Hi, we want our own micro servo for people who build small robots, RC cars and model planes. Too many of the ones we resell die after the first puddle, so ours has to take water jets (IP65). It's the "9 g" size and must drop into mounts people already own: a 24.5 x 12.5 mm opening in a plate, with a 7 mm wide gap under the plate at one short end for the lead, and two M2 screws 28.4 mm apart. Total height, base to shaft end, under 34 mm. Our existing arms have to fit: 25-tooth spline, 4.9 mm, M2 screw, at least 3 mm of spline clear of the case. The plug goes on standard three-pin receiver headers, 0.64 mm square pins at 2.54 mm.

It runs on 4.8 to 8.4 V. At 7.4 V I want 0.44 N·m stalled and 800 degrees a second unloaded. Normal work is 0.15 N·m in bursts of a minute or so, about 1.5 kg on a 10 mm arm. Crashes happen, so the output should survive 0.57 N·m. Travel is 90 degrees each way for pulses of 500 to 2500 microseconds, and it must not drive past that and wreck itself. People will also jam it and hold the stick over; it shouldn't cook. Mass 12 g with the lead, because the plane people weigh everything.

We'd have it built under contract, about 100,000 a year. It will retail around $25, so I need it out of the factory, packed, for $8 or less. Our label should be readable from either long side. Processes and suppliers are up to you.

# The design

## What the numbers ask of the drive

800°/s is 133 rpm. A small 7.4 V motor turns at about 29,000 rpm, so the reduction is 29,000 / 133 ≈ 217. With 66% efficiency assumed, 0.44 N·m needs 0.44 / (217 × 0.66) = 3.1 mN·m at the motor.

The crash load sizes the structure. On a last gear of 4.65 mm pitch radius, 0.57 N·m is 123 N, or 135 N along the line of action at 25° pressure angle. On a 10 mm arm it is also 57 N sideways on the shaft.

## Fitting 217 : 1 into a 12.5 mm opening

| Choice | Alternative | Why it loses |
|---|---|---|
| Four spur meshes, with the wheels on two axes | Three meshes, 6 : 1 each | A 7-tooth pinion needs a 42-tooth wheel: 42 × 0.3 = 12.6 mm, wider than the opening. A finer module would thin the last teeth, which are heavily loaded already |
| Motor upright beside the output | Motor lying along the case | Its shaft is then at right angles to the output and needs a crown or bevel mesh |
| Brushed motor, potentiometer | Brushless motor, magnetic encoder | More driver parts, a magnet and a sensor chip, against an $8 target |
| Three-part case with a fixed deck | Two-part case with a loose gear plate | The axles' lower and upper seats are then two fits apart instead of one |

The meshes are 7:32, 8:32, 9:31 and 9:31, all module 0.3. The output and second gear share one axis; the first and third gears run on a pin 6.0 mm away, and the motor stands 5.85 mm beyond that. Pinions are shifted outwards and wheels inwards by the same amount. An unshifted 32-tooth wheel is 10.2 mm across; shifted, it is 9.9. That leaves a 0.95 mm wall beside the wheels, just enough to cover the seam's gasket.

## Light wheels, hard pinions

Steel wheels and output would add about 0.47 cm³ × 5 g/cm³ = 2.3 g, a fifth of the mass allowed. They are 7075 aluminium. The small pinions cannot be: at 0.57 N·m their roots see an estimated 840 MPa (third) and 920 MPa (second), still to be tested, and 7075 yields near 500. Stainless 420, hardened, yields near 1300.

A hob cannot run out against a wheel, so each pinion is a separate piece. Its lower teeth are turned down to 2.6 mm and pressed into a matching broached bore, so teeth carry the torque, not friction.

## Holding the output straight

The last mesh lies between a 5 × 8 × 2 ball bearing in the turret and a moulded bush in the deck, 9.3 mm apart. The mesh puts 88 N on the bearing and 47 N on the bush. The arm can add 57 × 13.5 / 9.3 = 83 N and 26 N. The bearing therefore sees up to 171 N from mesh and arm. The bush sees 73 N, about 34 MPa on 1.8 × 1.2 mm, which glass-filled nylon, with a strength of about 100 MPa when damp, bears for a moment, so a second ball bearing is money saved.

The lower journal is a hardened shaft pressed into the output. It also turns the potentiometer, and its flange passes a downward push to the deck, so no gear is pinched.

The gear pin is 1.2 mm, held at both ends over a 7 mm span. The 135 N, spread over a 3.15 mm face, bends it by about 160 N·mm: 160 / 0.17 mm³ = 940 MPa. It must be hardened.

## Stopping at 95°

A lug on the output meets a stop 5° past each end of travel. Stall gives 0.44 / 0.0035 ≈ 125 N on about 1.05 × 0.5 mm, over 200 MPa, which a nylon stop would not bear. A steel plate hung on the gear pin takes it.

In a crash the lug pushes with 0.57 / 0.0035 = 163 N. The plate is held at the pin, 6 mm from the axis, which adds 0.57 / 0.006 = 95 N across that, so pin and output each see about 190 N. The ball bearing takes 162 N of it and 83 N from the arm, 245 N in all. That is probably more than so small a bearing is rated for, so a crash may dent its races. The dents would be slight: catalogues rate this size at about 100 N, where a 0.8 mm ball leaves a dent of a ten-thousandth of its width, and the depth grows with the square of the load. That makes (245 / 100)² × 0.00008 ≈ 0.0005 mm, against 0.03 mm of play in the last mesh. The bearing can stay if it still runs freely after a crash test.

## Keeping water out

- **Shaft:** an O-ring 5 × 0.8 in a 6.2 mm gland, squeezed by 0.2 mm (25%).
- **Seams:** an oval silicone cord 0.9 high in a 0.65 groove, squeezed by 28%. It runs inside the screws, so their heads need no seals.
- **Lead:** a soft boot with 0.7 mm ways for 0.9 mm cores.

## Pieces and how they are made

At 100,000 a year, tooling pays for every plastic piece, and the gears suit bar automatics.

| Piece | Material | Process | What it asks of the shape |
|---|---|---|---|
| Three case parts | PA6-GF30 | Injection moulding | 0.5° draft, most walls about 1 to 1.4 mm, thicker round motor and bearing |
| Seam gaskets (2) | Silicone | Compression moulding | Parting line at the waist, off the sealing faces |
| Lead boot | TPE | Injection moulding | A side core for the cores' way |
| Wheels (3) | 7075-T6 | Turned, broached, hobbed | A through bore |
| Pinions (3) | Stainless 420 | Turned, hobbed, hardened | A clear way for the hob from end to end |
| Motor pinion | Brass | Turned, hobbed | Press bore of 0.79 on a 0.8 shaft |
| Output gear | 7075-T6 | Turned, hobbed, anodised | Lug inside the tooth roots |
| Sensor shaft | Stainless 420 | Headed, hardened, ground | Round journals, flats at the ends |
| Stop plate | Stainless 301 | Blanked | Flat, 0.5 thick |
| Labels (2) | PET | Die cut | Flat |
| Control board | FR4 | Etched, placed, reflowed | One board, 18 × 8.9 |

Bought: coreless motor 8.5 × 12, 5 kΩ potentiometer, resettable fuse, bearing, O-ring, gear pin, four 1.2 × 18 screws, three-core lead, plug and twist tie.

## Power, heat and the lead

The board lies flat under motor and potentiometer, which are soldered straight into it, so the lead is the only wiring. The motor draws 1.4 A stalled at 7.4 V, so the circuit has 5.3 Ω. At 0.15 N·m it draws about 0.48 A and makes 0.48² × 5.3 = 1.2 W in a sealed plastic case. That rules out continuous work; how warm a one-minute burst makes the motor has to be tested. If the motor stalls, the controller cuts its current to a fifth. Should the controller or bridge fail, a motor jammed at 8.4 V makes 8.4² / 5.3 = 13 W, which could start a fire. A resettable fuse in the board's supply therefore cuts off a lasting stall.

The fuse holds 0.75 A and trips at 1.5 A in a cool room. At 60 °C both fall by about a third, to 0.5 and 1.0 A, which leaves the working 0.48 A only 4% to spare on a rough figure. The maker's derating curve has to show whether it holds. At 4.8 V a stall draws only 4.8 / 5.3 = 0.9 A, but that makes 4.3 W. The case sheds about 0.02 W per degree and would warm by some 200 °C; the fuse lies beside the motor and should trip at 70 to 80 °C. The price is that hard work in a case hotter than about 60 °C may trip it too. Its own resistance, up to about 0.45 Ω, adds 0.1 W at work and leaves 0.44 × 5.3 / 5.75 = 0.41 N·m at stall.

## Assembly and service

Press the gear pin into the deck and glue the motor in from below, its nose in the deck's pilot. From above go the sensor shaft, the three gears in grease, the output, stop plate, bearing and O-ring. The output is pressed on against an anvil under the sensor shaft. From below go the potentiometer, boot and board. Then come the upper gasket and top case, the cover with its gasket, four screws, and the labels. The labels bridge the lower seam, so opening the cover means cutting them.

## Check against the brief

| Target | Verdict |
|---|---|
| Opening 24.5 × 12.5, lead gap 7 | Sizes met: 23.9 × 12.2 over the labels, boot 6.2 wide. Fitting to be tested: the servo goes in tilted, lead first, and the boot, 3.2 proud, must bend past the plate's edge |
| M2 screws at 28.4 | Met, but snug: 2.0 holes, slotted so they can give |
| Height under 34 | Met: 30.3 |
| Spline, 3 mm clear | Met: 25 teeth, 4.9, M2 thread 4 deep; 3.4 above the case's highest point, the pin boss |
| Receiver plug | Met: three ways at 2.54, for 0.64 square pins |
| 4.8 to 8.4 V | To be tested: 1.6 A stalled at 8.4 V suits the 5 A bridge, but the motor is rated at 7.4 V |
| 0.44 N·m, 800°/s | Torque missed: calculated 0.41 behind the fuse. A motor with 0.45 Ω less at the same speed would win it back; whether one can be wound in this size has to be worked out. Speed to be tested; calculated with no margin, and probably missed: 29,000 / 217 gives 802°/s before the drag of gears and shaft seal. That drag has to be worked out, and the motor wound faster to make up for it |
| 0.15 N·m in bursts; jam | To be tested for heat, and for the fuse: it must trip on a stall at 4.8 V, yet hold through a burst in a warm case |
| 0.57 N·m crash | To be tested: the ball bearing is probably loaded beyond its rating, and pin, sensor shaft and pinions are highly stressed |
| ±90° | Met by the mechanism, which stops at 95°; the pulse scale is to be tested |
| IP65 | To be tested |
| 12 g with lead | Missed: estimated 11.5 g plus 0.8 g of lead. The lead is about 180 mm long, with three 0.9 mm cores of 1.45 g/m; 270 mm with 1.2 mm cores would weigh 2 g. The last 0.3 g must come off the case where no gasket runs; whether it has that much to spare has to be worked out |
| Label on both sides | Places met: one of 21.2 × 12 on each long side. The print isn't in the model yet; the buyer's artwork has to be added |
| $8 | Not costed; served by the brushed motor, potentiometer and single ball bearing. Pieces, assembly and packing have to be priced before release |

Two weaknesses stay open: the buyer has to be asked about both, and the growth of the first has to be measured over repeated stalls. Backlash at the output is an estimated 1.8° at nominal sizes and about 2.7° at mid-tolerance. It will grow, because hard stalls bed in the aluminium flanks. Unpowered, only friction holds the arm.

The model that follows is still 0.3 g too heavy and 0.03 N·m too weak. Both hold up its release, unless the buyer takes 12.3 g and 0.41 N·m. So do the speed, the cost, the labels' print and the tests listed above.

design.py (build123d, millimetres) builds the pieces and their assembly, and ends with product, the parts list, where each made piece names the folder of its shop programs. Its other words: bodies: what moves as one, the first standing still; joins: how the copies of a body hold; joints: a tree, each at 0 in the pose drawn; flexible: thin and springy; couples: gears, screws, belts and cables; cables: drawn only; order: each copy with the way it comes from, and how far; show: about six seconds of the product at work; in_place: wound, tied or threaded where it sits; yearly: how many are made in a year; spec: the ratings, loads, sizes and flows of such a product; drives: what moves each axis; tools: tool points with their payload; tolerances: datums, sizes and fits that matter, by piece. Part 1 of 2:

FILE: design.py
"""Waterproof digital micro servo, 9 g class: three-part case, four spur meshes, potentiometer feedback."""
import functools
from collections import namedtuple
from math import acos, cos, pi, radians, sin, tan

from build123d import *


# Case, outside
LENGTH, WIDTH, CORNER, EDGE, BLEND, DRAFT = 23.9, 12, 1.2, 0.3, 0.15, 0.5
LOW_SEAM, TOP_SEAM, ROOF = 5.1, 16.1, 22.1
OUTPUT_X, LOBE_X = -5.8, 0.5
TURRET_D, TURRET_TOP, RING_D, HEIGHT = 11.9, 26, 9, 26.6
LOBE_D, LOBE_TOP, BOSS_D, BOSS_TOP = 6.4, 25.4, 3.3, 26.9
EAR_Z, EAR_T, EAR_SPAN, EAR_TIP_W, EAR_CORNER = 16.7, 1.7, 32.3, 10.5, 1
EAR_PITCH, EAR_HOLE, EAR_SLOT = 28.4, 2, 1
MARK_D, MARK_DEEP, MARK_Y = 3, 0.08, 3.2
PANEL_X, PANEL_L, PANEL_W, PANEL_DEEP, PANEL_CORNER = 7.55, 6.7, 9.4, 0.2, 0.6
NOOK_RIM, NOOK_GAP = 0.8, 0.25
DIMPLE_D, DIMPLE_DEEP, PIP_D = 2.5, 0.25, 0.9
LABEL_L, LABEL_H, LABEL_T, LABEL_Z = 21.2, 12, 0.1, 9.9

# Case screws
SCREW_X, SCREW_Y, HEAD_D, COUNTERBORE_D = 10.5, 4.55, 1.7, 2.1
SCREW_D, SCREW_L, SCREW_PITCH, HEAD_H, HEAD_SEAT = 1.2, 18, 0.4, 0.8, 1.1
CLEAR_D, PILOT_D, PILOT_DEEP = 1.35, 1, 4

# Case, inside
WALL, POST_R, CEILING, COVE = 1.05, 1.6, 20.9, 0.25
COVER_WALL, COVER_POST_R, FLOOR, LEDGE_GAP = 1.4, 1.9, 1, 0.25
DECK_T, PAD_D, PAD_H, HUB_D, PIN_BOSS_D, RIB_T = 1, 2.2, 0.1, 3.4, 2.8, 0.8
LIP_L, LIP_H, TOP_LIP_T, LOW_LIP_T, PLAY, LEAD_IN = 1.1, 0.7, 1, 0.8, 0.05, 0.3
TOP_LIP_X, END_LIP_Y, LOW_LIP_X = (-8, -3.9, 8), 2, (-7.6, 2.8)
WHEEL_ROOM_D, TURRET_ROOM_D, PINION_ROOM_D = 10.1, 10, 4.2

# Seam seals: a press-in cord that stands 0.25 proud, more than the mouldings stray. It is squeezed by 28% in a groove
# that it fills to 85% and whose ribs centre it; the other part covers the whole cord all round
CORD_W, CORD_H, GROOVE_W, GROOVE_DEEP = 0.5, 0.9, 0.64, 0.65
CORD_INSET, CORD_SWERVE, CORD_BEND = 0.68, 1.2, 0.55
PINCH_GAP, PINCH_PITCH = 0.44, 8

# Gear train, 217 : 1, with hardened steel pinions in 7075 wheels.
MODULE = 0.3
# Teeth, face, pressure angle; in modules the pinion's shift, which the wheel has the other way, and its addendum; backlash
Mesh = namedtuple("Mesh", "pinion wheel face angle shift addendum backlash")
MESH_1, MESH_2 = Mesh(7, 32, 0.5, 20, 0.55, 0.8, 0.06), Mesh(8, 32, 0.6, 20, 0.55, 0.8, 0.05)
MESH_3, MESH_4 = Mesh(9, 31, 1.1, 25, 0.35, 0.9, 0.03), Mesh(9, 31, 3.15, 25, 0.35, 0.9, 0.03)
# The gaps between the wheels, from below, outlast their end play and rock; the second wheel also rises with the output
WHEEL_GAPS, END_PLAY, BORE_PLAY = (0.3, 0.35, 0.25), 0.1, 0.03
COLLAR_D, COLLAR_H, CHAMFER = 1.9, 0.1, 0.15
STUB_D, STUB_PILOT, STUB_PRESS = 2.6, 2.2, 0.02
PIN_D, PIN_L, PIN_Z, PIN_PRESS = 1.2, 12, 13.9, 0.01
MOTOR_PINION_L, MOTOR_PINION_BORE = 1.2, 0.79

CENTRES = MODULE * (MESH_4.pinion + MESH_4.wheel) / 2
PIN_X = OUTPUT_X + CENTRES
MOTOR_X = PIN_X + MODULE * (MESH_1.pinion + MESH_1.wheel) / 2
PAD_TOP = TOP_SEAM + PAD_H
WHEEL_1_Z = PAD_TOP + COLLAR_H
WHEEL_2_Z = WHEEL_1_Z + MESH_1.face + WHEEL_GAPS[0]
WHEEL_3_Z = WHEEL_2_Z + MESH_2.face + WHEEL_GAPS[1]
WHEEL_4_Z = WHEEL_3_Z + MESH_3.face + WHEEL_GAPS[2]
PINION_2_Z, PINION_3_Z, OUTPUT_Z = WHEEL_2_Z - COLLAR_H, WHEEL_3_Z - COLLAR_H, WHEEL_4_Z - COLLAR_H
OUTPUT_TOP = WHEEL_4_Z + MESH_4.face

# Output: the 25T micro servo spline of 4.9, with an M2 arm screw
SPLINE_TEETH, SPLINE_D, SPLINE_Z, SPLINE_TOP, SPLINE_CHAMFER = 25, 4.9, 26.5, 30.3, 0.3
SPLINE_DEEP = 0.27
ARM_SCREW, TAP_DRILL, COUNTERSINK_D = 2, 1.6, 2.4
THREAD_DEEP, TAP_DRILL_DEEP = 4, 4.8
TRAVEL, STOP_ANGLE, LUG_R, LUG_W, LUG_H, LUG_FILLET = 90, 95, 4.1, 2.1, 0.55, 1.3
LUG_HUB, STOP_R, STOP_T, STOP_EYE_D = 5.9, 4.9, 0.5, 3.7
BEARING_BORE, BEARING_D, BEARING_W, BEARING_Z, JOURNAL_PRESS, SEAT_PLAY = 5, 8, 2, 23.2, 0.002, 0.01
INNER_RING_D, OUTER_RING_BORE, SHIELD_SUNK = 5.8, 7.2, 0.2
# The greased shaft ring stays squeezed all round with the thinnest cord, a damp case and the output pushed aside
O_RING_CORD, GLAND_D, GLAND_H, GLAND_LEAD_IN, SHAFT_HOLE = 0.8, 6.2, 0.9, 0.25, 5.2

# Bands (under, over) of the seats and bores that place the gears and the shaft ring; the moulds' core pins are trimmed to them
SEAT_BAND, GLAND_BAND, BUSH_BAND, NOSE_BAND = [-0.01, 0.075], [-0.04, 0.04], [-0.01, 0.055], [-0.02, 0.05]
PIN_BAND, BORE_BAND, AXLE_POSITION = [-0.03, 0.035], [0, 0.025], 0.095

# Sensor shaft: its flange passes a push on the output to the deck, and the output's ball bearing takes a pull
SENSOR_D, SENSOR_PRESS, SOCKET_L, THRUST_D = 1.4, 0.01, 2.2, 2
BUSH_D, SEAT_D, SEAT_T, SEAT_SUNK = 1.8, 2.8, 0.4, 0.5
KEY_D, KEY_FLAT, KEY_L, KEY_PLAY, ROTOR_PRESS, CHIP_ROOM = 1.2, 0.45, 1.2, 0.02, 0.02, 1.1

# Motor, potentiometer and board
MOTOR_D, MOTOR_L, CAP_D, CAP_H, MOTOR_SHAFT_D = 8.5, 12, 8, 0.6, 0.8
NOSE_D, NOSE_H, NOSE_PLAY, GLUE_PLAY = 3.5, 0.9, 0.02, 0.15
TAB_Y, TAB_W, TAB_T, TAIL = 3.2, 0.8, 0.2, 1.3
POT_Z, POT_W, POT_H, POT_NOSE, ROTOR_D, ROTOR_SUNK = 14.1, 7, 3, 4.2, 3.6, 0.2
CLIP_Y, CLIP_W, CLIP_T, BARB, BARB_H, LATCH_PLAY = 3.8, 2, 0.45, 0.3, 0.7, 0.1
LEG_X, LEG_PITCH, LEG_W, LEG_PIN_W, LEG_T = 3.45, 1.8, 1.1, 0.5, 0.25
BOARD_X, BOARD_L, BOARD_W, BOARD_T, BOARD_CORNER = -0.15, 18, 8.9, 0.8, 1.6
TAB_HOLE, LEG_HOLE, WIRE_HOLE, WIRE_HOLE_X = 1, 0.7, 0.7, -6.7
FUSE_L, FUSE_W, FUSE_H = 4.5, 3.2, 0.8

STOP_Z = BEARING_Z - END_PLAY - STOP_T
GLAND_Z = BEARING_Z + BEARING_W + END_PLAY
DECK_Z = TOP_SEAM - DECK_T
BOARD_TOP = DECK_Z - MOTOR_L
TAB_HOLE_X, LEG_HOLE_X = MOTOR_X - BOARD_X, OUTPUT_X + LEG_X - BOARD_X
MOTOR_PINION_Z = TOP_SEAM
SENSOR_Z = POT_Z - ROTOR_SUNK - KEY_L
SENSOR_L = OUTPUT_Z + SOCKET_L + KEY_L - SENSOR_Z

# Lead, boot and plug: a JR servo socket for 0.64 square pins at 2.54 pitch
WIRE_D, LEAD_Z = 0.9, 6.3
BOOT_W, BOOT_H, BOOT_COLLAR, BOOT_L = 6.2, 3.2, 1.5, 3.2
BOOT_NOSE, BOOT_TIP = (5.6, 2.7), (4.7, 2.3)
NECK_W, NECK_SQUEEZE, FLANGE_W, FLANGE_T, WIRE_GRIP = 4.9, 0.3, 5.6, 0.7, 0.2
PLUG_L, PLUG_W, PLUG_H, PLUG_KEY, PLUG_PITCH = 14, 7.8, 2.6, 0.4, 2.54
SLEEVE_L, SLEEVE_W, SLEEVE_H, MOUTH, PIN_HOLE = 5, 8.1, 3, 1.6, 0.9
CAVITY, CONTACT_X, CONTACT_L, CONTACT_T = 1.8, 4, 9, 0.2
PLUG_PLACE = Location((-29.7, 2, 17.7), (25, -23, 10))
HANK_AT, HANK_LEAN, STRANDS = (-41.8, 1, 6.3), 15, 4
TIE_TURNS, TIE_W, TIE_T = 3, 1.8, 0.6

NECK_H = 2 * (LEAD_Z - LOW_SEAM)
SCREW_PLACES = [(x, y) for x in (-SCREW_X, SCREW_X) for y in (-SCREW_Y, SCREW_Y)]
ON_BASE = (Align.CENTER, Align.CENTER, Align.MIN)
HANGING = (Align.CENTER, Align.CENTER, Align.MAX)


def level(z):
    return Plane.XY.offset(z)


def lean(height):
    """What the draft takes off one side over this height."""
    return height * tan(radians(DRAFT))


def drill_point(d):
    return d / 2 / tan(radians(59))


def polar(r, angle):
    return r * cos(angle), r * sin(angle)


Teeth = namedtuple("Teeth", "count shift angle addendum thinning")


def pinion_teeth(mesh):
    return Teeth(mesh.pinion, mesh.shift, mesh.angle, mesh.addendum, mesh.backlash / 2)


def wheel_teeth(mesh):
    return Teeth(mesh.wheel, -mesh.shift, mesh.angle, 1, mesh.backlash / 2)


def tip_r(teeth):
    return MODULE * (teeth.count / 2 + teeth.addendum + teeth.shift)


def root_r(teeth):
    return MODULE * (teeth.count / 2 - 1.25 + teeth.shift)


def base_r(teeth):
    return MODULE * teeth.count / 2 * cos(radians(teeth.angle))


def half_tooth(r, teeth):
    """Half the angle, in radians, that an involute tooth takes up at radius r."""
    a, b = radians(teeth.angle), acos(min(1, base_r(teeth) / r))
    return (pi / 2 + 2 * teeth.shift * tan(a) - teeth.thinning / MODULE) / teeth.count + tan(a) - a - tan(b) + b


def tooth_gaps(teeth):
    """All gaps of a spur gear that has a tooth on +x."""
    root, out = root_r(teeth), tip_r(teeth) + MODULE / 20
    start = max(root, base_r(teeth))
    flank = [(r, pi / teeth.count - half_tooth(r, teeth)) for r in (root, *(start + (out - start) * (k / 5) ** 1.5 for k in range(6)))]
    left, right = ([polar(r, side * a) for r, a in flank] for side in (1, -1))
    with BuildSketch() as gap:
        with BuildLine():
            for points in (left, right):
                Spline(*points[1:])
                if start > root:
                    Line(*points[:2])
            ThreePointArc(left[0], (root, 0), right[0])
            Polyline(left[-1], (out + MODULE, 0), right[-1])
        make_face()
    with BuildSketch() as gaps:
        with PolarLocations(0, teeth.count, start_angle=180 / teeth.count):
            add(gap.sketch)
    return gaps.sketch


def stub_outline(mesh):
    """The broach for a wheel's bore: the turned-down teeth of that mesh's pinion, which are tight on tips and flanks."""
    teeth, inner = pinion_teeth(mesh), STUB_PILOT / 2
    outer = (STUB_D - STUB_PRESS) / 2 / cos(half_tooth(STUB_D / 2, teeth))
    corners = ((inner, -1), (outer, -1), (outer, 1), (inner, 1))
    return [polar(r, 2 * pi * k / teeth.count + side * (half_tooth(r, teeth) - STUB_PRESS / 4 / r)) for k in range(teeth.count) for r, side in corners]


def key_section(play=0):
    """The sensor shaft's D-shaped ends, with the flat toward +x; they fit one way only."""
    with BuildSketch() as key:
        Circle((KEY_D + play) / 2)
        with Locations((KEY_FLAT + play / 2, 0)):
            Rectangle(KEY_D, KEY_D, align=(Align.MIN, Align.CENTER), mode=Mode.SUBTRACT)
    return key.sketch


def in_mesh(mesh, wheel_angle, way):
    """How a pinion is turned, in degrees, if it lies toward `way` from a wheel that is turned by wheel_angle."""
    return (way + 180 + 180 / mesh.pinion - (wheel_angle - way) * mesh.wheel / mesh.pinion) % (360 / mesh.pinion)


def case_outline():
    with BuildSketch() as outline:
        RectangleRounded(LENGTH, WIDTH, CORNER)
    return outline.sketch


def room_outline(inset, post_r, corner=EDGE):
    """The case's plan less a wall, with a screw post in each corner."""
    with BuildSketch() as room:
        Rectangle(LENGTH - 2 * inset, WIDTH - 2 * inset)
        with Locations(*SCREW_PLACES):
            Circle(post_r, mode=Mode.SUBTRACT)
        by_x, by_y = room.vertices().group_by(Axis.X), room.vertices().group_by(Axis.Y)
        fillet(by_x[0] + by_x[-1] + by_y[0] + by_y[-1], corner)
    return room.sketch


def drafted(plane, outline, depth, edge=0):
    """A prism on the plane that narrows by the draft, its far edges rounded."""
    with BuildPart() as prism:
        extrude(outline, depth)
        draft(prism.faces().filter_by(Axis.Z, reverse=True), Plane.XY, DRAFT)
        if edge:
            fillet(prism.edges().group_by(Axis.Z)[-1], edge)
    return plane * prism.part


def gasket_line():
    """The gasket's centre line: along the walls, and inside the screws so that these need no seals."""
    return room_outline(CORD_INSET, CORD_SWERVE, CORD_BEND)


def gasket_groove():
    """Six pairs of ribs pinch the cord, so that it stays where it is laid."""
    with BuildSketch() as groove:
        offset(gasket_line(), GROOVE_W / 2)
        offset(gasket_line(), -GROOVE_W / 2, mode=Mode.SUBTRACT)
        with GridLocations(PINCH_PITCH, WIDTH - 2 * CORD_INSET, 3, 2), GridLocations(1, PINCH_GAP + 2 * EDGE, 1, 2):
            Circle(EDGE, mode=Mode.SUBTRACT)
    return groove.sketch


def pip_dimple():
    with BuildPart() as dimple:
        Cone(DIMPLE_D / 2 - DIMPLE_DEEP, DIMPLE_D / 2, DIMPLE_DEEP, align=HANGING)
        Cylinder(PIP_D / 2, DIMPLE_DEEP, align=HANGING, mode=Mode.SUBTRACT)
    return dimple.part


def locating_lip(thickness):
    """A lip along x that stands on z = 0, with its fitting face on y = 0 and a lead-in."""
    with BuildPart() as lip:
        Box(LIP_L, thickness, LIP_H, align=(Align.CENTER, Align.MAX, Align.MIN))
        chamfer(lip.edges().group_by(Axis.Z)[-1].sort_by(Axis.Y)[-1], LEAD_IN * 2 / 3)
    return lip.part


def foot_blend(d):
    """The cove round the foot of a tower that stands on z = 0."""
    with BuildPart() as cove:
        with BuildSketch(Plane.XZ):
            with Locations((d / 2 - PLAY, 0)):
                Rectangle(BLEND + PLAY, BLEND, align=(Align.MIN, Align.MIN))
            with Locations((d / 2 + BLEND, BLEND)):
                Circle(BLEND + lean(2 * BLEND), mode=Mode.SUBTRACT)
        revolve(axis=Axis.Z)
    return cove.part


@functools.cache
def make_top_case():
    with BuildPart() as case:
        extrude(level(TOP_SEAM) * case_outline(), ROOF - TOP_SEAM, taper=DRAFT)
        fillet(case.edges().group_by(Axis.Z)[-1], EDGE)
        # Sunk panel over the motor with its dimple, and the nooks beside the turret
        with BuildSketch(level(ROOF)):
            with Locations((PANEL_X, 0)):
                RectangleRounded(PANEL_L, PANEL_W, PANEL_CORNER)
        extrude(amount=-PANEL_DEEP, mode=Mode.SUBTRACT)
        with Locations((MOTOR_X, 0, ROOF - PANEL_DEEP)):
            add(pip_dimple(), mode=Mode.SUBTRACT)
        with BuildSketch(level(ROOF)) as nooks:
            with Locations((OUTPUT_X, 0)):
                Rectangle(LENGTH / 2 + OUTPUT_X - NOOK_RIM, WIDTH - 2 * NOOK_RIM, align=(Align.MAX, Align.CENTER))
                Circle(TURRET_D / 2 + NOOK_GAP, mode=Mode.SUBTRACT)
            fillet(nooks.vertices(), PANEL_DEEP)
        extrude(amount=-PANEL_DEEP, mode=Mode.SUBTRACT)
        # Turret, bearing ring, lobe and pin boss
        for x, d, foot, top in ((OUTPUT_X, TURRET_D, CEILING, TURRET_TOP), (OUTPUT_X, RING_D, TURRET_TOP, HEIGHT), (LOBE_X, LOBE_D, ROOF, LOBE_TOP), (LOBE_X, BOSS_D, LOBE_TOP, BOSS_TOP)):
            with BuildPart(Plane((x, 0, foot))) as tower:
                Cone(d / 2, d / 2 - lean(top - foot), top - foot, align=ON_BASE, rotation=(0, 0, 180))
                fillet(tower.edges().group_by(Axis.Z)[-1], EDGE)
        # Blends at their feet; the turret's runs out at the roof's edges
        for x, d, foot in ((OUTPUT_X, RING_D, TURRET_TOP), (LOBE_X, LOBE_D, ROOF), (LOBE_X, BOSS_D, LOBE_TOP)):
            with Locations((x, 0, foot)):
                add(foot_blend(d))
        with BuildPart(Plane((OUTPUT_X, 0, ROOF))):
            add(foot_blend(TURRET_D - 2 * lean(ROOF - CEILING)))
            Box(TURRET_D, WIDTH - 3 * EDGE, 2 * BLEND, align=(Align.MIN, Align.CENTER, Align.MIN), mode=Mode.INTERSECT)
        # Ears: the micro servo mount, two slotted holes for M2 screws
        with BuildPart() as ear:
            with BuildSketch(level(EAR_Z)) as plan:
                root_x, root_y = LENGTH / 2 - CORNER, WIDTH / 2 - lean(ROOF - TOP_SEAM)
                Polygon((root_x, -root_y), (LENGTH / 2, -root_y), (EAR_SPAN / 2, -EAR_TIP_W / 2), (EAR_SPAN / 2, EAR_TIP_W / 2), (LENGTH / 2, root_y), (root_x, root_y), align=None)
                fillet(plan.vertices().group_by(Axis.X)[-1], EAR_CORNER)
            extrude(amount=EAR_T)
            fillet(ear.edges().group_by(Axis.Z)[-1], BLEND)
            with BuildSketch(level(EAR_Z)):
                with Locations((EAR_PITCH / 2, 0)):
                    Circle(EAR_HOLE / 2)
                    Rectangle(EAR_SPAN / 2, EAR_SLOT, align=(Align.MIN, Align.CENTER))
            extrude(amount=EAR_T, mode=Mode.SUBTRACT)
            mirror(about=Plane.YZ)
        with BuildSketch(Plane.XZ):
            with Locations((LENGTH / 2 - lean(EAR_Z + EAR_T - TOP_SEAM), EAR_Z + EAR_T)):
                Rectangle(2 * EDGE, 2 * EDGE)
                with Locations((EDGE, EDGE)):
                    Circle(EDGE, mode=Mode.SUBTRACT)
            mirror(about=Plane.YZ)
        extrude(amount=WIDTH / 2 - CORNER, both=True)
        with Locations(level(EAR_Z)), GridLocations(EAR_PITCH, 2 * MARK_Y, 2, 2):
            Cylinder(MARK_D / 2, MARK_DEEP, align=ON_BASE, mode=Mode.SUBTRACT)
        # Gear room, scalloped for the wheels
        add(drafted(level(TOP_SEAM), room_outline(WALL, POST_R), CEILING - TOP_SEAM, COVE), mode=Mode.SUBTRACT)
        with Locations((OUTPUT_X, 0, TOP_SEAM), (PIN_X, 0, TOP_SEAM)):
            Cone(WHEEL_ROOM_D / 2, WHEEL_ROOM_D / 2 - lean(CEILING - TOP_SEAM), CEILING - TOP_SEAM, align=ON_BASE, mode=Mode.SUBTRACT)
        # Turret: gear chamber, the bearing's slip seat and the O-ring's gland, each with a lead-in
        seat_r = (BEARING_D + SEAT_PLAY) / 2
        with BuildSketch(Plane.XZ.shift_origin((OUTPUT_X, 0, 0))):
            Polygon((0, CEILING), (TURRET_ROOM_D / 2, CEILING), (TURRET_ROOM_D / 2, BEARING_Z), (seat_r + CHAMFER, BEARING_Z),
                    (seat_r, BEARING_Z + LEAD_IN), (seat_r, GLAND_Z), (GLAND_D / 2 + CHAMFER, GLAND_Z), (GLAND_D / 2, GLAND_Z + GLAND_LEAD_IN),
                    (GLAND_D / 2, GLAND_Z + GLAND_H), (SHAFT_HOLE / 2, GLAND_Z + GLAND_H), (SHAFT_HOLE / 2, HEIGHT), (0, HEIGHT), align=None)
        revolve(axis=Axis((OUTPUT_X, 0, 0), (0, 0, 1)), mode=Mode.SUBTRACT)
        # Pocket for the third pinion and the stop plate's eye, the pin's upper seat and the screws' pilots
        with BuildSketch(Plane((OUTPUT_X + CENTRES / 2, 0, CEILING))):
            SlotCenterToCenter(CENTRES, PINION_ROOM_D)
        extrude(amount=BEARING_Z - CEILING, mode=Mode.SUBTRACT)
        with Locations((PIN_X, 0, BEARING_Z)):
            Cylinder(PIN_D / 2, PIN_Z + PIN_L + END_PLAY - BEARING_Z, align=ON_BASE, mode=Mode.SUBTRACT)
            Cone(PIN_D / 2 + CHAMFER, PIN_D / 2, CHAMFER, align=ON_BASE, mode=Mode.SUBTRACT)
        with Locations(level(TOP_SEAM)), Locations(*SCREW_PLACES):
            Cylinder(PILOT_D / 2, PILOT_DEEP, align=ON_BASE, mode=Mode.SUBTRACT)
            Cone(CLEAR_D / 2, PILOT_D / 2, LEAD_IN, align=ON_BASE, mode=Mode.SUBTRACT)
    return case.part


@functools.cache
def make_middle_case():
    deep, seat_h = DECK_Z - LOW_SEAM, DECK_Z - POT_Z - LATCH_PLAY
    pocket_r, window = (MOTOR_D + GLUE_PLAY) / 2, CLIP_T + BARB + LATCH_PLAY
    low_lip_y = WIDTH / 2 - COVER_WALL - PLAY
    with BuildPart() as case:
        add(drafted(level(TOP_SEAM).reverse(), case_outline(), TOP_SEAM - LOW_SEAM))
        # Potentiometer room under the deck
        with BuildSketch(mode=Mode.PRIVATE) as room:
            add(room_outline(WALL, POST_R))
            with Locations((LOW_LIP_X[1] - LIP_L / 2, 0)):
                Rectangle(LENGTH, WIDTH, align=(Align.MIN, Align.CENTER), mode=Mode.SUBTRACT)
            with Locations((MOTOR_X, 0)):
                Circle(pocket_r + lean(deep) + RIB_T, mode=Mode.SUBTRACT)
            with Locations((LOW_LIP_X[0] - LIP_L / 2, 0)), GridLocations(1, 2 * (low_lip_y - LOW_LIP_T) + WIDTH / 2, 1, 2):
                Rectangle(2 * LIP_L, WIDTH / 2, mode=Mode.SUBTRACT)
        add(drafted(level(LOW_SEAM), room.sketch, deep, COVE), mode=Mode.SUBTRACT)
        # Bush of the sensor shaft, the potentiometer's seat and the pin's lower seat
        with Locations((OUTPUT_X, 0, DECK_Z)):
            Cylinder(HUB_D / 2, seat_h, align=HANGING)
            Box(2 * CENTRES - HUB_D / 2, RIB_T, seat_h, align=HANGING)
        with Locations((PIN_X, 0, DECK_Z)):
            Cylinder(PIN_BOSS_D / 2, DECK_Z - PIN_Z + RIB_T, align=HANGING)
        with Locations((OUTPUT_X, 0, TOP_SEAM)):
            Cylinder(SEAT_D / 2 + END_PLAY, SEAT_SUNK, align=HANGING, mode=Mode.SUBTRACT)
        with Locations((PIN_X, 0, PAD_TOP)):
            Cylinder(PAD_D / 2, PAD_H, align=HANGING)
        for x, bore, mouth, foot in ((OUTPUT_X, BUSH_D + BORE_PLAY, TOP_SEAM - SEAT_SUNK, POT_Z), (PIN_X, PIN_D - PIN_PRESS, PAD_TOP, PIN_Z)):
            with Locations((x, 0, mouth)):
                CounterSinkHole(bore / 2, bore / 2 + 2 * PLAY, mouth - foot, 60)
        # Motor pocket: the nose's pilot in the deck sets the first mesh, and the play round the can takes the glue
        pilot_r = (NOSE_D + NOSE_PLAY) / 2
        with Locations((MOTOR_X, 0, LOW_SEAM)):
            Cone(pocket_r + lean(deep), pocket_r, deep, align=ON_BASE, mode=Mode.SUBTRACT)
            Cone(pocket_r + LEAD_IN, pocket_r, LEAD_IN, align=ON_BASE, mode=Mode.SUBTRACT)
        with Locations(Plane((MOTOR_X, 0, DECK_Z)).reverse()):
            CounterSinkHole(pilot_r, pilot_r + CHAMFER, DECK_T, 90)
        # Windows for the potentiometer's clips, the boot's notch, the gasket's groove, screw holes
        with Locations((OUTPUT_X, 0, DECK_Z)), GridLocations(1, 2 * CLIP_Y + window, 1, 2):
            Box(CLIP_W + 2 * PLAY, window, DECK_T, align=ON_BASE, mode=Mode.SUBTRACT)
        with Locations((-LENGTH / 2, 0, LEAD_Z)):
            Box(3 * WALL, NECK_W, NECK_H, mode=Mode.SUBTRACT)
        extrude(level(TOP_SEAM) * gasket_groove(), -GROOVE_DEEP, mode=Mode.SUBTRACT)
        with Locations(level(TOP_SEAM)), Locations(*SCREW_PLACES):
            Hole(CLEAR_D / 2)
        with Locations(level(LOW_SEAM)), Locations(*SCREW_PLACES):
            Cone(CLEAR_D / 2 + lean(deep), CLEAR_D / 2, deep, align=ON_BASE, mode=Mode.SUBTRACT)
        # Lips that locate both covers; the upper ones carry the gears' side loads into the top case
        with Locations(*[Location((x, side * (WIDTH / 2 - WALL - PLAY), TOP_SEAM), (0, 0, 90 - 90 * side)) for x in TOP_LIP_X for side in (-1, 1)],
                       *[Location((end * (LENGTH / 2 - WALL - PLAY), y, TOP_SEAM), (0, 0, -90 * end)) for y in (-END_LIP_Y, END_LIP_Y) for end in (-1, 1)]):
            add(locating_lip(TOP_LIP_T))
        with Locations(*[Location((x, side * low_lip_y, LOW_SEAM), (0, 180, 90 - 90 * side)) for x in LOW_LIP_X for side in (-1, 1)]):
            add(locating_lip(LOW_LIP_T))
    return case.part


@functools.cache
def make_bottom_cover():
    with BuildPart() as cover:
        add(drafted(level(LOW_SEAM).reverse(), case_outline(), LOW_SEAM, EDGE))
        add(pip_dimple(), rotation=(180, 0, 0), mode=Mode.SUBTRACT)
        with Locations(Plane.XY.reverse()), Locations(*SCREW_PLACES):
            CounterBoreHole(CLEAR_D / 2, COUNTERBORE_D / 2, HEAD_SEAT)
            Cone(COUNTERBORE_D / 2, COUNTERBORE_D / 2 + BLEND, BLEND, align=HANGING, mode=Mode.SUBTRACT)
        # Room, gasket groove, and two ledges under the board's edges
        add(drafted(level(LOW_SEAM).reverse(), room_outline(COVER_WALL, COVER_POST_R), LOW_SEAM - FLOOR, COVE), mode=Mode.SUBTRACT)
        extrude(level(LOW_SEAM) * gasket_groove(), -GROOVE_DEEP, mode=Mode.SUBTRACT)
        with Locations(level(FLOOR)), GridLocations(1, BOARD_W, 1, 2):
            Box(BOARD_L / 2, RIB_T, BOARD_TOP - BOARD_T - LEDGE_GAP - FLOOR, align=ON_BASE)
    return cover.part


@functools.cache
def make_seam_gasket():
    line = gasket_line().wire()
    side = line.edges().filter_by(Axis.X).sort_by(Axis.Y)[-1]
    with BuildPart() as gasket:
        with BuildSketch(Plane(side @ 0, x_dir=(0, 1, 0), z_dir=side % 0)):
            Ellipse(CORD_W / 2, CORD_H / 2)
        sweep(path=line)
    return gasket.part


def wire_way():
    """The section of the flat three-core lead, less the grip that seals it and takes a pull off its solder joints."""
    with BuildSketch() as way:
        Rectangle(2 * WIRE_D, WIRE_D / 2 - WIRE_GRIP)
        with GridLocations(WIRE_D, 1, 3, 1):
            Circle((WIRE_D - WIRE_GRIP) / 2)
    return way.sketch


@functools.cache
def make_lead_boot():
    """Around the lead, which runs along x; the case's outside lies on x = 0."""
    with BuildPart() as boot:
        with BuildSketch(Plane.YZ.offset(NECK_SQUEEZE / 2)):
            Rectangle(BOOT_W, BOOT_H)
        extrude(amount=-BOOT_COLLAR - NECK_SQUEEZE / 2)
        fillet(boot.edges().filter_by_position(Axis.X, -BOOT_COLLAR, -EDGE), EDGE)
        for x, size in ((-BOOT_COLLAR + EDGE, BOOT_NOSE), (-BOOT_L, BOOT_TIP)):
            with BuildSketch(Plane.YZ.offset(x)):
                RectangleRounded(*size, 2 * EDGE)
        loft()
        fillet(boot.edges().group_by(Axis.X)[0], EDGE / 2)
        # Neck that the case's notch squeezes, and the flange behind the wall
        Box(WALL, NECK_W + NECK_SQUEEZE, NECK_H + NECK_SQUEEZE, align=(Align.MIN, Align.CENTER, Align.CENTER))
        with Locations((WALL, 0, FLANGE_T / 2)):
            Box(FLANGE_T, FLANGE_W, NECK_H + NECK_SQUEEZE + FLANGE_T, align=(Align.MIN, Align.CENTER, Align.CENTER))
        extrude(Plane.YZ * wire_way(), BOOT_L, both=True, mode=Mode.SUBTRACT)
    return boot.part


def make_label():
    with BuildPart() as label:
        with BuildSketch():
            RectangleRounded(LABEL_L, LABEL_H, EDGE)
        extrude(amount=LABEL_T)
    return label.part


def wheel(mesh, pinion_mesh):
    """The wheel of one mesh, broached for the pinion of the next."""
    teeth = wheel_teeth(mesh)
    with BuildPart() as gear:
        Cylinder(tip_r(teeth), mesh.face, align=ON_BASE)
        extrude(tooth_gaps(teeth), mesh.face, mode=Mode.SUBTRACT)
        with BuildSketch():
            Circle(STUB_PILOT / 2)
            Polygon(*stub_outline(pinion_mesh), align=None)
        extrude(amount=mesh.face, mode=Mode.SUBTRACT)
    return gear.part


# Each pinion: its bore, and from its foot up the end of the collar, the end of the stub that takes the wheel, and its length
Pinion = namedtuple("Pinion", "mesh bore collar stub length")
PINION_1 = Pinion(MESH_2, PIN_D + BORE_PLAY, COLLAR_H, COLLAR_H + MESH_1.face, PINION_3_Z - PAD_TOP)
PINION_2 = Pinion(MESH_3, SENSOR_D + BORE_PLAY, COLLAR_H, COLLAR_H + MESH_2.face, OUTPUT_Z - END_PLAY - PINION_2_Z)
PINION_3 = Pinion(MESH_4, PIN_D + BORE_PLAY, COLLAR_H, COLLAR_H + MESH_3.face, STOP_Z - PINION_3_Z)


def pinion_profile(size):
    """(radius, z) of the turned blank's outside."""
    tip, entry = tip_r(pinion_teeth(size.mesh)), size.collar + 2 * PLAY
    return [(COLLAR_D / 2, 0), (COLLAR_D / 2, size.collar), (STUB_D / 2 - 2 * PLAY, size.collar), (STUB_D / 2, entry), (STUB_D / 2, size.stub), (tip, size.stub), (tip, size.length)]


def pinion(size):
    with BuildPart() as gear:
        with BuildSketch(Plane.XZ):
            Polygon((size.bore / 2, 0), *pinion_profile(size), (size.bore / 2, size.length), align=None)
        revolve(axis=Axis.Z)
        extrude(tooth_gaps(pinion_teeth(size.mesh)), size.length, mode=Mode.SUBTRACT)
    return gear.part


def make_first_wheel():
    return wheel(MESH_1, MESH_2)


def make_second_wheel():
    return wheel(MESH_2, MESH_3)


def make_third_wheel():
    return wheel(MESH_3, MESH_4)


def make_first_pinion():
    return pinion(PINION_1)


def make_second_pinion():
    return pinion(PINION_2)


def make_third_pinion():
    return pinion(PINION_3)


def make_motor_pinion():
    teeth = pinion_teeth(MESH_1)
    with BuildPart() as gear:
        Cylinder(tip_r(teeth), MOTOR_PINION_L, align=ON_BASE)
        extrude(tooth_gaps(teeth), MOTOR_PINION_L, mode=Mode.SUBTRACT)
        Hole(MOTOR_PINION_BORE / 2)
    return gear.part


def output_profile():
    """(radius, z) of the output gear's turned outside, from the thrust boss under it up. The lug lies inside the roots, clear of the hob."""
    tip, journal, face = tip_r(wheel_teeth(MESH_4)), (BEARING_BORE + JOURNAL_PRESS) / 2, OUTPUT_TOP - OUTPUT_Z
    seat, spline, top = BEARING_Z - OUTPUT_Z, SPLINE_Z - OUTPUT_Z, SPLINE_TOP - OUTPUT_Z
    return [(THRUST_D / 2, 0), (THRUST_D / 2, COLLAR_H), (tip, COLLAR_H), (tip, face), (LUG_R, face), (LUG_R, face + LUG_H), (INNER_RING_D / 2, face + LUG_H),
            (INNER_RING_D / 2, seat), (journal, seat), (journal, spline - CHAMFER), (SPLINE_D / 2, spline), (SPLINE_D / 2, top - SPLINE_CHAMFER), (SPLINE_D / 2 - SPLINE_CHAMFER, top)]


def lug_outline():
    """What stays of the blank above the teeth: the hub, and the stop lug toward -x."""
    with BuildSketch() as lug:
        Circle(LUG_HUB / 2)
        Rectangle(TURRET_D / 2, LUG_W, align=(Align.MAX, Align.CENTER))
        fillet(lug.vertices().group_by(Axis.X)[1], LUG_FILLET)
    return lug.sketch


def stop_outline():
    """A crescent round the output's hub with an eye for the gear pin; its two horns are shaped to the lug at the ends of its travel."""
    with BuildSketch() as plate:
        with Locations((CENTRES / 2, 0)):
            SlotCenterToCenter(CENTRES, STOP_EYE_D)
        Circle(STOP_R)
        Circle(LUG_HUB / 2 + 2 * PLAY, mode=Mode.SUBTRACT)
        Rectangle(TURRET_D, TURRET_D, align=(Align.MAX, Align.CENTER), mode=Mode.SUBTRACT)
        with PolarLocations(0, 2, -STOP_ANGLE, 2 * STOP_ANGLE, endpoint=True):
            add(lug_outline(), mode=Mode.SUBTRACT)
        corners = plate.vertices().sort_by_distance((0, 0, 0))
        fillet(corners[:2] + corners[4:8], CHAMFER)
    return plate.sketch


def make_stop_plate():
    """It takes the lug's blow in steel and passes it to the gear pin"""
    with BuildPart() as plate:
        extrude(stop_outline(), STOP_T)
        with Locations((CENTRES, 0, STOP_T)):
            Hole((PIN_D + PLAY) / 2)
    return plate.part


def spline_groove():
    """A 90 degree vee that opens toward +x, with its root up the z axis and the cutter's run-out below z = 0."""
    reach = SPLINE_DEEP + CHAMFER
    with BuildPart() as groove:
        with BuildSketch():
            Polygon((0, 0), (reach, -reach), (reach, reach), align=None)
        extrude(amount=SPLINE_TOP - SPLINE_Z)
        with BuildSketch():
            Polygon((0, 0), (reach, 0), (reach, reach), align=None)
        revolve(axis=Axis.X, revolution_arc=-180)
    return groove.part


def make_output_gear():
    face, top = OUTPUT_TOP - OUTPUT_Z, SPLINE_TOP - OUTPUT_Z
    socket, pilot = (SENSOR_D - SENSOR_PRESS) / 2, SOCKET_L + KEY_L + END_PLAY + CHIP_ROOM
    with BuildPart() as gear:
        with BuildSketch(Plane.XZ):
            Polygon((0, pilot + drill_point(2 * KEY_FLAT)), (KEY_FLAT, pilot), (KEY_FLAT, SOCKET_L), (socket, SOCKET_L), (socket, COLLAR_H), (socket + COLLAR_H, 0),
                    *output_profile(), (COUNTERSINK_D / 2, top), (ARM_SCREW / 2, top - (COUNTERSINK_D - ARM_SCREW) / 2), (ARM_SCREW / 2, top - THREAD_DEEP),
                    (TAP_DRILL / 2, top - THREAD_DEEP), (TAP_DRILL / 2, top - TAP_DRILL_DEEP), (0, top - TAP_DRILL_DEEP - drill_point(TAP_DRILL)), align=None)
        revolve(axis=Axis.Z)
        with BuildSketch(level(face)):
            Circle(STOP_R)
            add(lug_outline(), mode=Mode.SUBTRACT)
        extrude(amount=LUG_H, mode=Mode.SUBTRACT)
        extrude(tooth_gaps(wheel_teeth(MESH_4)), face, mode=Mode.SUBTRACT)
        with Locations(level(SPLINE_Z - OUTPUT_Z)), PolarLocations(SPLINE_D / 2 - SPLINE_DEEP, SPLINE_TEETH):
            add(spline_groove(), mode=Mode.SUBTRACT)
        extrude(key_section(KEY_PLAY), pilot - CHIP_ROOM, mode=Mode.SUBTRACT)
    return gear.part


def sensor_profile():
    """(radius, z) of the sensor shaft from its foot up: key, the journal in the deck, flange, the second gear's shoulder and axle, key."""
    seat, shoulder, key = TOP_SEAM - SEAT_SUNK - SENSOR_Z, PINION_2_Z - SENSOR_Z, SENSOR_L - KEY_L
    return [(KEY_D / 2 - CHAMFER, 0), (KEY_D / 2, CHAMFER), (KEY_D / 2, KEY_L), (BUSH_D / 2, KEY_L + LEAD_IN), (BUSH_D / 2, seat), (SEAT_D / 2, seat),
            (SEAT_D / 2, seat + SEAT_T), (BUSH_D / 2, seat + SEAT_T), (BUSH_D / 2, shoulder), (SENSOR_D / 2, shoulder), (SENSOR_D / 2, key),
            (KEY_D / 2, key), (KEY_D / 2, SENSOR_L - CHAMFER), (KEY_D / 2 - CHAMFER, SENSOR_L)]


def make_sensor_shaft():
    """The output's lower journal. One flat turns the potentiometer, the other sets its zero in the output gear"""
    with BuildPart() as shaft:
        with BuildSketch(Plane.XZ):
            Polygon((0, 0), *sensor_profile(), (0, SENSOR_L), align=None)
        revolve(axis=Axis.Z)
        with Locations((KEY_FLAT, 0, 0), (KEY_FLAT, 0, SENSOR_L - KEY_L)):
            Box(KEY_D, KEY_D, KEY_L, align=(Align.MIN, Align.CENTER, Align.MIN), mode=Mode.SUBTRACT)
    return shaft.part


@functools.cache
def make_control_board():
    with BuildPart() as board:
        with BuildSketch() as outline:
            Rectangle(BOARD_L, BOARD_W)
            chamfer(outline.vertices(), BOARD_CORNER)
            for x, pitch, count, d in ((TAB_HOLE_X, 2 * TAB_Y, 2, TAB_HOLE), (LEG_HOLE_X, LEG_PITCH, 3, LEG_HOLE), (WIRE_HOLE_X, LEG_PITCH, 3, WIRE_HOLE)):
                with Locations((x, 0)), GridLocations(1, pitch, 1, count):
                    Circle(d / 2, mode=Mode.SUBTRACT)
        extrude(amount=BOARD_T)
    return board.part


# Bought parts

def ring(outside, bore, height):
    with BuildPart() as part:
        Cylinder(outside / 2, height, align=ON_BASE)
        Hole(bore / 2)
    return part.part


def make_bearing_inner_ring():
    return ring(INNER_RING_D, BEARING_BORE, BEARING_W)


def make_bearing_outer_ring():
    with BuildPart() as outer:
        add(ring(BEARING_D, OUTER_RING_BORE, BEARING_W))
        with Locations((0, 0, SHIELD_SUNK)):
            add(ring(OUTER_RING_BORE, INNER_RING_D + 2 * PLAY, BEARING_W - 2 * SHIELD_SUNK))
    return outer.part


def make_shaft_o_ring():
    with BuildPart() as seal:
        Torus((BEARING_BORE + O_RING_CORD) / 2, O_RING_CORD / 2)
    return seal.part


def make_gear_pin():
    with BuildPart() as pin:
        Cylinder(PIN_D / 2, PIN_L, align=ON_BASE)
        chamfer(pin.edges().filter_by(GeomType.CIRCLE), PIN_D / 10)
    return pin.part


def make_case_screw():
    with BuildPart() as screw:
        Cylinder(HEAD_D / 2, HEAD_H, align=ON_BASE)
        fillet(screw.edges().group_by(Axis.Z)[-1], EDGE)
        Cylinder(SCREW_D / 2, SCREW_L, align=HANGING)
        chamfer(screw.edges().group_by(Axis.Z)[0], EDGE)
        with BuildSketch(Plane.XZ, Plane.YZ):
            with Locations((0, HEAD_H)):
                Trapezoid(SCREW_D, HEAD_H * 0.7, 55, rotation=180, align=(Align.CENTER, Align.MIN))
        extrude(amount=EDGE / 2, both=True, mode=Mode.SUBTRACT)
    return screw.part


def make_motor_can():
    """The front face lies on z = 0."""
    with BuildPart() as can:
        Cylinder(MOTOR_D / 2, MOTOR_L - CAP_H, align=HANGING)
        chamfer(can.edges().group_by(Axis.Z)[-1], EDGE)
        Cylinder(NOSE_D / 2, NOSE_H, align=ON_BASE)
        chamfer(can.edges().group_by(Axis.Z)[-1], CHAMFER)
        with Locations(level(NOSE_H)):
            Hole((MOTOR_SHAFT_D + PLAY) / 2, MOTOR_L - CAP_H)
    return can.part


def make_motor_end_cap():
    """The plastic brush cap holds the can off the board's copper; its two tabs go through the board, whose top lies on z = 0."""
    with BuildPart() as cap:
        Cylinder(CAP_D / 2, CAP_H, align=ON_BASE)
        with GridLocations(1, 2 * TAB_Y, 1, 2):
            Box(TAB_W, TAB_T, TAIL, align=HANGING)
    return cap.part


def make_motor_shaft():
    with BuildPart() as shaft:
        Cylinder(MOTOR_SHAFT_D / 2, MOTOR_PINION_Z + MOTOR_PINION_L - DECK_Z, align=ON_BASE)
        Cylinder(MOTOR_SHAFT_D / 2, MOTOR_L - 2 * NOSE_H, align=HANGING)
    return shaft.part


def make_supply_fuse():
    """It lies across the board, between the potentiometer's legs and the motor, whose heat helps it to trip."""
    with BuildPart() as fuse:
        Box(FUSE_W, FUSE_L, FUSE_H, align=ON_BASE)
    return fuse.part


def make_potentiometer_body():
    """The top face lies on z = 0; two clips reach up through the deck, three legs down through the board."""
    hook, drop = TOP_SEAM - POT_Z, POT_Z - BOARD_TOP
    with BuildPart() as body:
        with BuildSketch():
            Circle(POT_W / 2)
            Rectangle(POT_NOSE, POT_W, align=(Align.MIN, Align.CENTER))
            Circle((ROTOR_D + 2 * PLAY) / 2, mode=Mode.SUBTRACT)
        extrude(amount=-POT_H)
        with Locations(level(-POT_H)):
            Cylinder(ROTOR_D / 2 + LEAD_IN, LEAD_IN, align=ON_BASE)
        with BuildSketch(Plane.YZ):
            Polygon((ROTOR_D / 2 + LEAD_IN, -POT_H), (CLIP_Y + CLIP_T, -POT_H), (CLIP_Y + CLIP_T, hook + BARB_H), (CLIP_Y + CLIP_T / 3, hook + BARB_H), (CLIP_Y - BARB, hook),
                    (CLIP_Y, hook), (CLIP_Y, RIB_T - POT_H), (ROTOR_D / 2 + LEAD_IN, RIB_T - POT_H), align=None)
            mirror(about=Plane.YZ)
        extrude(amount=CLIP_W / 2, both=True)
        with Locations((LEG_X, 0, -POT_H)), GridLocations(1, LEG_PITCH, 1, 3):
            Box(LEG_T, LEG_W, drop - POT_H, align=HANGING)
            Box(LEG_T, LEG_PIN_W, drop - POT_H + TAIL, align=HANGING)
    return body.part


def make_potentiometer_rotor():
    with BuildPart() as rotor:
        with BuildSketch(level(-ROTOR_SUNK)):
            Circle(ROTOR_D / 2)
            add(key_section(-ROTOR_PRESS), mode=Mode.SUBTRACT)
        extrude(amount=ROTOR_SUNK + LEAD_IN - POT_H)
        with Locations(level(-ROTOR_SUNK)):
            Cone(KEY_D / 2 - CHAMFER, KEY_D / 2 + CHAMFER, LEAD_IN, align=HANGING, mode=Mode.SUBTRACT)
    return rotor.part


def make_plug_housing():
    """The lead enters at x = 0; two bevels key the plug in a receiver."""
    with BuildPart() as plug:
        for length, w, h in ((PLUG_L, PLUG_W, PLUG_H), (SLEEVE_L, SLEEVE_W, SLEEVE_H)):
            with BuildSketch(Plane.YZ) as section:
                Rectangle(w, h)
                chamfer(section.vertices().group_by(Axis.Y)[-1], PLUG_KEY)
            extrude(amount=length)
        chamfer(plug.edges().group_by(Axis.X)[-1], EDGE / 2)
        with BuildSketch(Plane.YZ.offset(PLUG_L)):
            with GridLocations(PLUG_PITCH, 1, 3, 1):
                Rectangle(MOUTH, MOUTH)
        extrude(amount=-(MOUTH - PIN_HOLE), taper=26, mode=Mode.SUBTRACT)
        # Contact cavities, and a window for each one's latch
        with GridLocations(1, PLUG_PITCH, 1, 3):
            Box(PLUG_L, PIN_HOLE, PIN_HOLE, align=(Align.MIN, Align.CENTER, Align.CENTER), mode=Mode.SUBTRACT)
            Box(CONTACT_X + CONTACT_L, CAVITY, CAVITY, align=(Align.MIN, Align.CENTER, Align.CENTER), mode=Mode.SUBTRACT)
        with Locations((SLEEVE_L + CAVITY, 0, 0)), GridLocations(1, PLUG_PITCH, 1, 3):
            Box(CAVITY, MOUTH, PLUG_H, align=HANGING, mode=Mode.SUBTRACT)
    return plug.part


def make_plug_contact():
    with BuildPart() as contact:
        with BuildSketch(Plane.YZ):
            Rectangle(CAVITY, CAVITY)
            Circle(WIRE_D / 2, mode=Mode.SUBTRACT)
        extrude(amount=CONTACT_L / 3)
        with BuildSketch(Plane.YZ.offset(CONTACT_L / 3)):
            Rectangle(CAVITY - 2 * CONTACT_T, CAVITY - 2 * CONTACT_T)
            Rectangle(PIN_HOLE, PIN_HOLE, mode=Mode.SUBTRACT)
        extrude(amount=2 * CONTACT_L / 3)
    return contact.part


def make_twist_tie():
    """Three turns round the hank, whose strands run along x, with the ends twisted at the back."""
    wide, high = 3 * WIRE_D + PLAY, STRANDS * WIRE_D + PLAY
    with BuildPart() as turn:
        with BuildSketch(Plane.YZ):
            RectangleRounded(wide + 2 * TIE_T, high + 2 * TIE_T, WIRE_D / 2 + TIE_T)
        extrude(amount=TIE_W / 2, both=True)
        fillet(turn.faces().filter_by(Axis.X).edges(), TIE_T * 2 / 3)
        with BuildSketch(Plane.YZ):
            RectangleRounded(wide, high, WIRE_D / 2)
        extrude(amount=TIE_W / 2, both=True, mode=Mode.SUBTRACT)
    with BuildPart() as tie:
        with GridLocations(TIE_W, 1, TIE_TURNS, 1):
            add(turn.part)
        with Locations((0, wide / 2 + TIE_T / 2, -WIRE_D)):
            Cylinder(TIE_T, TIE_W, align=ON_BASE, rotation=(-90, 0, 0))
    return tie.part



def strand(k, way):
    """Into and out of the tie along strand k, counted from below; way is 1 toward the servo, -1 away from it."""
    x, y, z = HANK_AT
    up, a = (k - (STRANDS - 1) / 2) * WIRE_D, radians(HANK_LEAN)
    return [(x + s * cos(a) - up * sin(a), y, z + s * sin(a) + up * cos(a), HANK_LEAN + 90 - 90 * way) for s in (-way * TIE_TURNS * TIE_W / 2, way * TIE_TURNS * TIE_W / 2)]


HANK = [(-LENGTH / 2 + WALL + FLANGE_T, 0, LEAD_Z, 180), (-LENGTH / 2 - BOOT_L, 0, LEAD_Z, 180), (-21, 0, 6.4, 180), (-29, 0.3, 5.9, 183), *strand(0, -1),
        (-52, 0.6, 1.8, 190), (-55.2, 0.6, 3.4, 95), (-52, 1, 5, 0), *strand(1, 1),
        (-31.8, 0.6, 7.3, 0), (-24, 0.6, 7.8, 10), (-20.7, 0.6, 11, 95), (-24.8, 1, 13, 195), (-32, 1, 9.9, 200), *strand(2, -1),
        (-52.5, 1.7, 4, 195), (-62, 2.2, 2.3, 180), (-65, 2.2, 3.7, 90), (-61.5, 2.2, 5, 0), (-52, 1.7, 5.4, 10), *strand(3, 1)]


def core(k, finish):
    """Core k of the lead (-1, 0, 1 across), from its hole in the board to its contact in the plug."""
    along = PLUG_PLACE.x_axis.direction
    stations = [(BOARD_X + WIRE_HOLE_X, k * (LEG_PITCH - WIRE_D), BOARD_TOP, 102), *HANK]
    through = [["case", [x, y + k * WIRE_D, z], [cos(radians(a)), 0, sin(radians(a))]] for x, y, z, a in stations]
    through += [["case", list((PLUG_PLACE * Pos(x, k * PLUG_PITCH, 0)).position), list(along)] for x in (0, CONTACT_X + CONTACT_L / 3)]
    return {"d": WIRE_D, "finish": finish, "through": through}

GEAR_3_TURN = in_mesh(MESH_4, 0, 0)
GEAR_2_TURN = in_mesh(MESH_3, GEAR_3_TURN, 180)
GEAR_1_TURN = in_mesh(MESH_2, GEAR_2_TURN, 0)
MOTOR_TURN = in_mesh(MESH_1, GEAR_1_TURN, 0)

if __name__ == "__main__":
    gasket, label, screw, contact = make_seam_gasket(), make_label(), make_case_screw(), make_plug_contact()
    assembly = Compound(children=[
        Location() * make_middle_case(),  # Middle case-1
        Location() * make_top_case(),  # Top case-1
        Location() * make_bottom_cover(),  # Bottom cover-1
        *[Location((0, 0, z - GROOVE_DEEP + CORD_H / 2)) * gasket for z in (TOP_SEAM, LOW_SEAM)],  # Seam gasket
        *[Location((x, y, HEAD_SEAT), (180, 0, 0)) * screw for x, y in SCREW_PLACES],  # Case screw
        *[Rot(0, 0, turn) * Location((0, -WIDTH / 2, LABEL_Z), (90, 0, 0)) * label for turn in (0, 180)],  # Label
        Location((MOTOR_X, 0, DECK_Z)) * make_motor_can(),  # Motor can-1
        Location((MOTOR_X, 0, BOARD_TOP)) * make_motor_end_cap(),  # Motor end cap-1
        Location((MOTOR_X, 0, DECK_Z)) * make_motor_shaft(),  # Motor shaft-1
        Location((MOTOR_X, 0, MOTOR_PINION_Z), (0, 0, MOTOR_TURN)) * make_motor_pinion(),  # Motor pinion-1
        Location((PIN_X, 0, PIN_Z)) * make_gear_pin(),  # Gear pin-1
        Location((PIN_X, 0, WHEEL_1_Z), (0, 0, GEAR_1_TURN)) * make_first_wheel(),  # First wheel-1
        Location((PIN_X, 0, PAD_TOP), (0, 0, GEAR_1_TURN)) * make_first_pinion(),  # First pinion-1
        Location((OUTPUT_X, 0, WHEEL_2_Z), (0, 0, GEAR_2_TURN)) * make_second_wheel(),  # Second wheel-1
        Location((OUTPUT_X, 0, PINION_2_Z), (0, 0, GEAR_2_TURN)) * make_second_pinion(),  # Second pinion-1
        Location((PIN_X, 0, WHEEL_3_Z), (0, 0, GEAR_3_TURN)) * make_third_wheel(),  # Third wheel-1
        Location((PIN_X, 0, PINION_3_Z), (0, 0, GEAR_3_TURN)) * make_third_pinion(),  # Third pinion-1
        Location((OUTPUT_X, 0, OUTPUT_Z)) * make_output_gear(),  # Output gear-1
        Location((OUTPUT_X, 0, STOP_Z)) * make_stop_plate(),  # Stop plate-1
        Location((OUTPUT_X, 0, BEARING_Z)) * make_bearing_inner_ring(),  # Bearing inner ring-1
        Location((OUTPUT_X, 0, BEARING_Z)) * make_bearing_outer_ring(),  # Bearing outer ring-1
        Location((OUTPUT_X, 0, GLAND_Z + GLAND_H / 2)) * make_shaft_o_ring(),  # Shaft O-ring-1
        Location((OUTPUT_X, 0, SENSOR_Z)) * make_sensor_shaft(),  # Sensor shaft-1
        Location((OUTPUT_X, 0, POT_Z)) * make_potentiometer_body(),  # Potentiometer body-1
        Location((OUTPUT_X, 0, POT_Z)) * make_potentiometer_rotor(),  # Potentiometer rotor-1
        Location((BOARD_X, 0, BOARD_TOP - BOARD_T)) * make_control_board(),  # Control board-1
        Location((BOARD_X, 0, BOARD_TOP)) * make_supply_fuse(),  # Supply fuse-1
        Location((-LENGTH / 2, 0, LEAD_Z)) * make_lead_boot(),  # Lead boot-1
        Location(HANK_AT, (0, -HANK_LEAN, 0)) * make_twist_tie(),  # Twist tie-1
        PLUG_PLACE * make_plug_housing(),  # Plug housing-1
        *[PLUG_PLACE * Pos(CONTACT_X, k * PLUG_PITCH, 0) * contact for k in (-1, 0, 1)],  # Plug contact
    ])

CASE = {"material": "PA6-GF30", "finish": "#1e1f22 plastic"}
GEAR = {"material": "aluminium 7075-T6", "finish": "aluminium"}
PINION = {"material": "stainless steel 420", "finish": "steel"}
MOTOR = "coreless motor 8.5 x 12, shaft 0.8, 7.4 V, 29000 rpm, 1.4 A stalled, solder tabs"
POTENTIOMETER = "clip-in servo potentiometer 5k linear, 220 deg, rotor for a D shaft of 1.2"
BEARING = "ball bearing MR85, 5 x 8 x 2"
PLUG = "servo plug JR, 3-way socket with crimp contacts, 2.54 pitch, 3 A"
UP, DOWN = [0, 0, 1], [0, 0, -1]

product = {
    "name": "Waterproof digital micro servo",
    "yearly": 100000,
    "pieces": {
        "Top case": {"folder": "top_case", **CASE},
        "Middle case": {"folder": "middle_case", **CASE},
        "Bottom cover": {"folder": "bottom_cover", **CASE},
        "Seam gasket": {"folder": "seam_gasket", "material": "silicone", "finish": "black rubber"},
        "Lead boot": {"folder": "lead_boot", "material": "TPE", "finish": "black rubber"},
        "Label": {"folder": "label", "material": "PET", "finish": "#111113 plastic"},
        "Motor pinion": {"folder": "motor_pinion", "material": "brass C360", "finish": "brass"},
        "First wheel": {"folder": "first_wheel", **GEAR},
        "First pinion": {"folder": "first_pinion", **PINION},
        "Second wheel": {"folder": "second_wheel", **GEAR},
        "Second pinion": {"folder": "second_pinion", **PINION},
        "Third wheel": {"folder": "third_wheel", **GEAR},
        "Third pinion": {"folder": "third_pinion", **PINION},
        "Output gear": {"folder": "output_gear", **GEAR},
        "Sensor shaft": {"folder": "sensor_shaft", "material": "stainless steel 420", "finish": "stainless steel"},
        "Stop plate": {"folder": "stop_plate", "material": "stainless spring steel 301", "finish": "stainless steel"},
        "Control board": {"folder": "control_board", "material": "FR4", "finish": "green"},
        "Case screw": {"bought": "cross-head tapping screw for plastics 1.2 x 18, head 1.7, nickel plated", "material": "steel", "finish": "nickel",
                       "threads": [{"male": True, "d": SCREW_D, "pitch": -SCREW_PITCH, "from": [0, 0, -SCREW_L + PILOT_DEEP], "to": [0, 0, -SCREW_L]}]},
        "Gear pin": {"bought": "hardened and ground pin 1.2 h6 x 12, stainless", "material": "stainless steel 420", "finish": "stainless steel"},
        "Shaft O-ring": {"bought": f"ORING {BEARING_BORE}x{O_RING_CORD}", "material": "rubber NBR", "finish": "black rubber"},
        "Bearing inner ring": {"bought": BEARING, "material": "stainless steel", "finish": "steel", "grams": 0.1},
        "Bearing outer ring": {"bought": BEARING, "material": "stainless steel", "finish": "steel", "grams": 0.17},
        "Motor can": {"bought": MOTOR, "material": "steel, nickel plated", "finish": "nickel", "grams": 3.1},
        "Motor end cap": {"bought": MOTOR, "material": "PA6", "finish": "black plastic", "grams": 0.1},
        "Motor shaft": {"bought": MOTOR, "material": "stainless steel", "finish": "steel", "grams": 0.05},
        "Potentiometer body": {"bought": POTENTIOMETER, "material": "PA6", "finish": "green plastic", "grams": 0.3},
        "Potentiometer rotor": {"bought": POTENTIOMETER, "material": "acetal (POM)", "finish": "black plastic", "grams": 0.04},
        "Supply fuse": {"bought": "resettable fuse 1812, holds 0.75 A, trips at 1.5 A, 13.2 V", "material": "FR4", "finish": "black plastic", "grams": 0.03},
        "Plug housing": {"bought": PLUG, "material": "PBT", "finish": "#2a2b2e plastic", "grams": 0.2},
        "Plug contact": {"bought": PLUG, "material": "phosphor bronze", "finish": "gold", "grams": 0.05},
        "Twist tie": {"bought": "twist tie, plastic-coated wire 1.8 wide", "material": "PVC", "finish": "black plastic", "grams": 0.1, "flexible": True},
    },
    "bodies": {
        "case": ["Middle case-1"],
        "output": ["Output gear-1", "Bearing inner ring-1", "Sensor shaft-1", "Potentiometer rotor-1"],
        "third gear": ["Third pinion-1", "Third wheel-1"],
        "second gear": ["Second pinion-1", "Second wheel-1"],
        "first gear": ["First pinion-1", "First wheel-1"],
        "rotor": ["Motor shaft-1", "Motor pinion-1"],
    },
    "joins": [
        ["Motor pinion-1", "Motor shaft-1", "press"],
        ["First wheel-1", "First pinion-1", "press"],
        ["Second wheel-1", "Second pinion-1", "press"],
        ["Third wheel-1", "Third pinion-1", "press"],
        ["Sensor shaft-1", "Output gear-1", "press"],
        ["Potentiometer rotor-1", "Sensor shaft-1", "press"],
        ["Bearing inner ring-1", "Output gear-1", "press"],
        ["Gear pin-1", "Middle case-1", "press"],  # a light push fit; the pin is shut in between two blind seats
        ["Motor can-1", "Middle case-1", "glue"],
        ["Potentiometer body-1", "Middle case-1", "snap"],
        ["Control board-1", "Motor end cap-1", "solder"],
        ["Control board-1", "Potentiometer body-1", "solder"],
        ["Supply fuse-1", "Control board-1", "solder"],
        ["Label-1", "Middle case-1", "glue"],
        ["Label-2", "Middle case-1", "glue"],
    ],
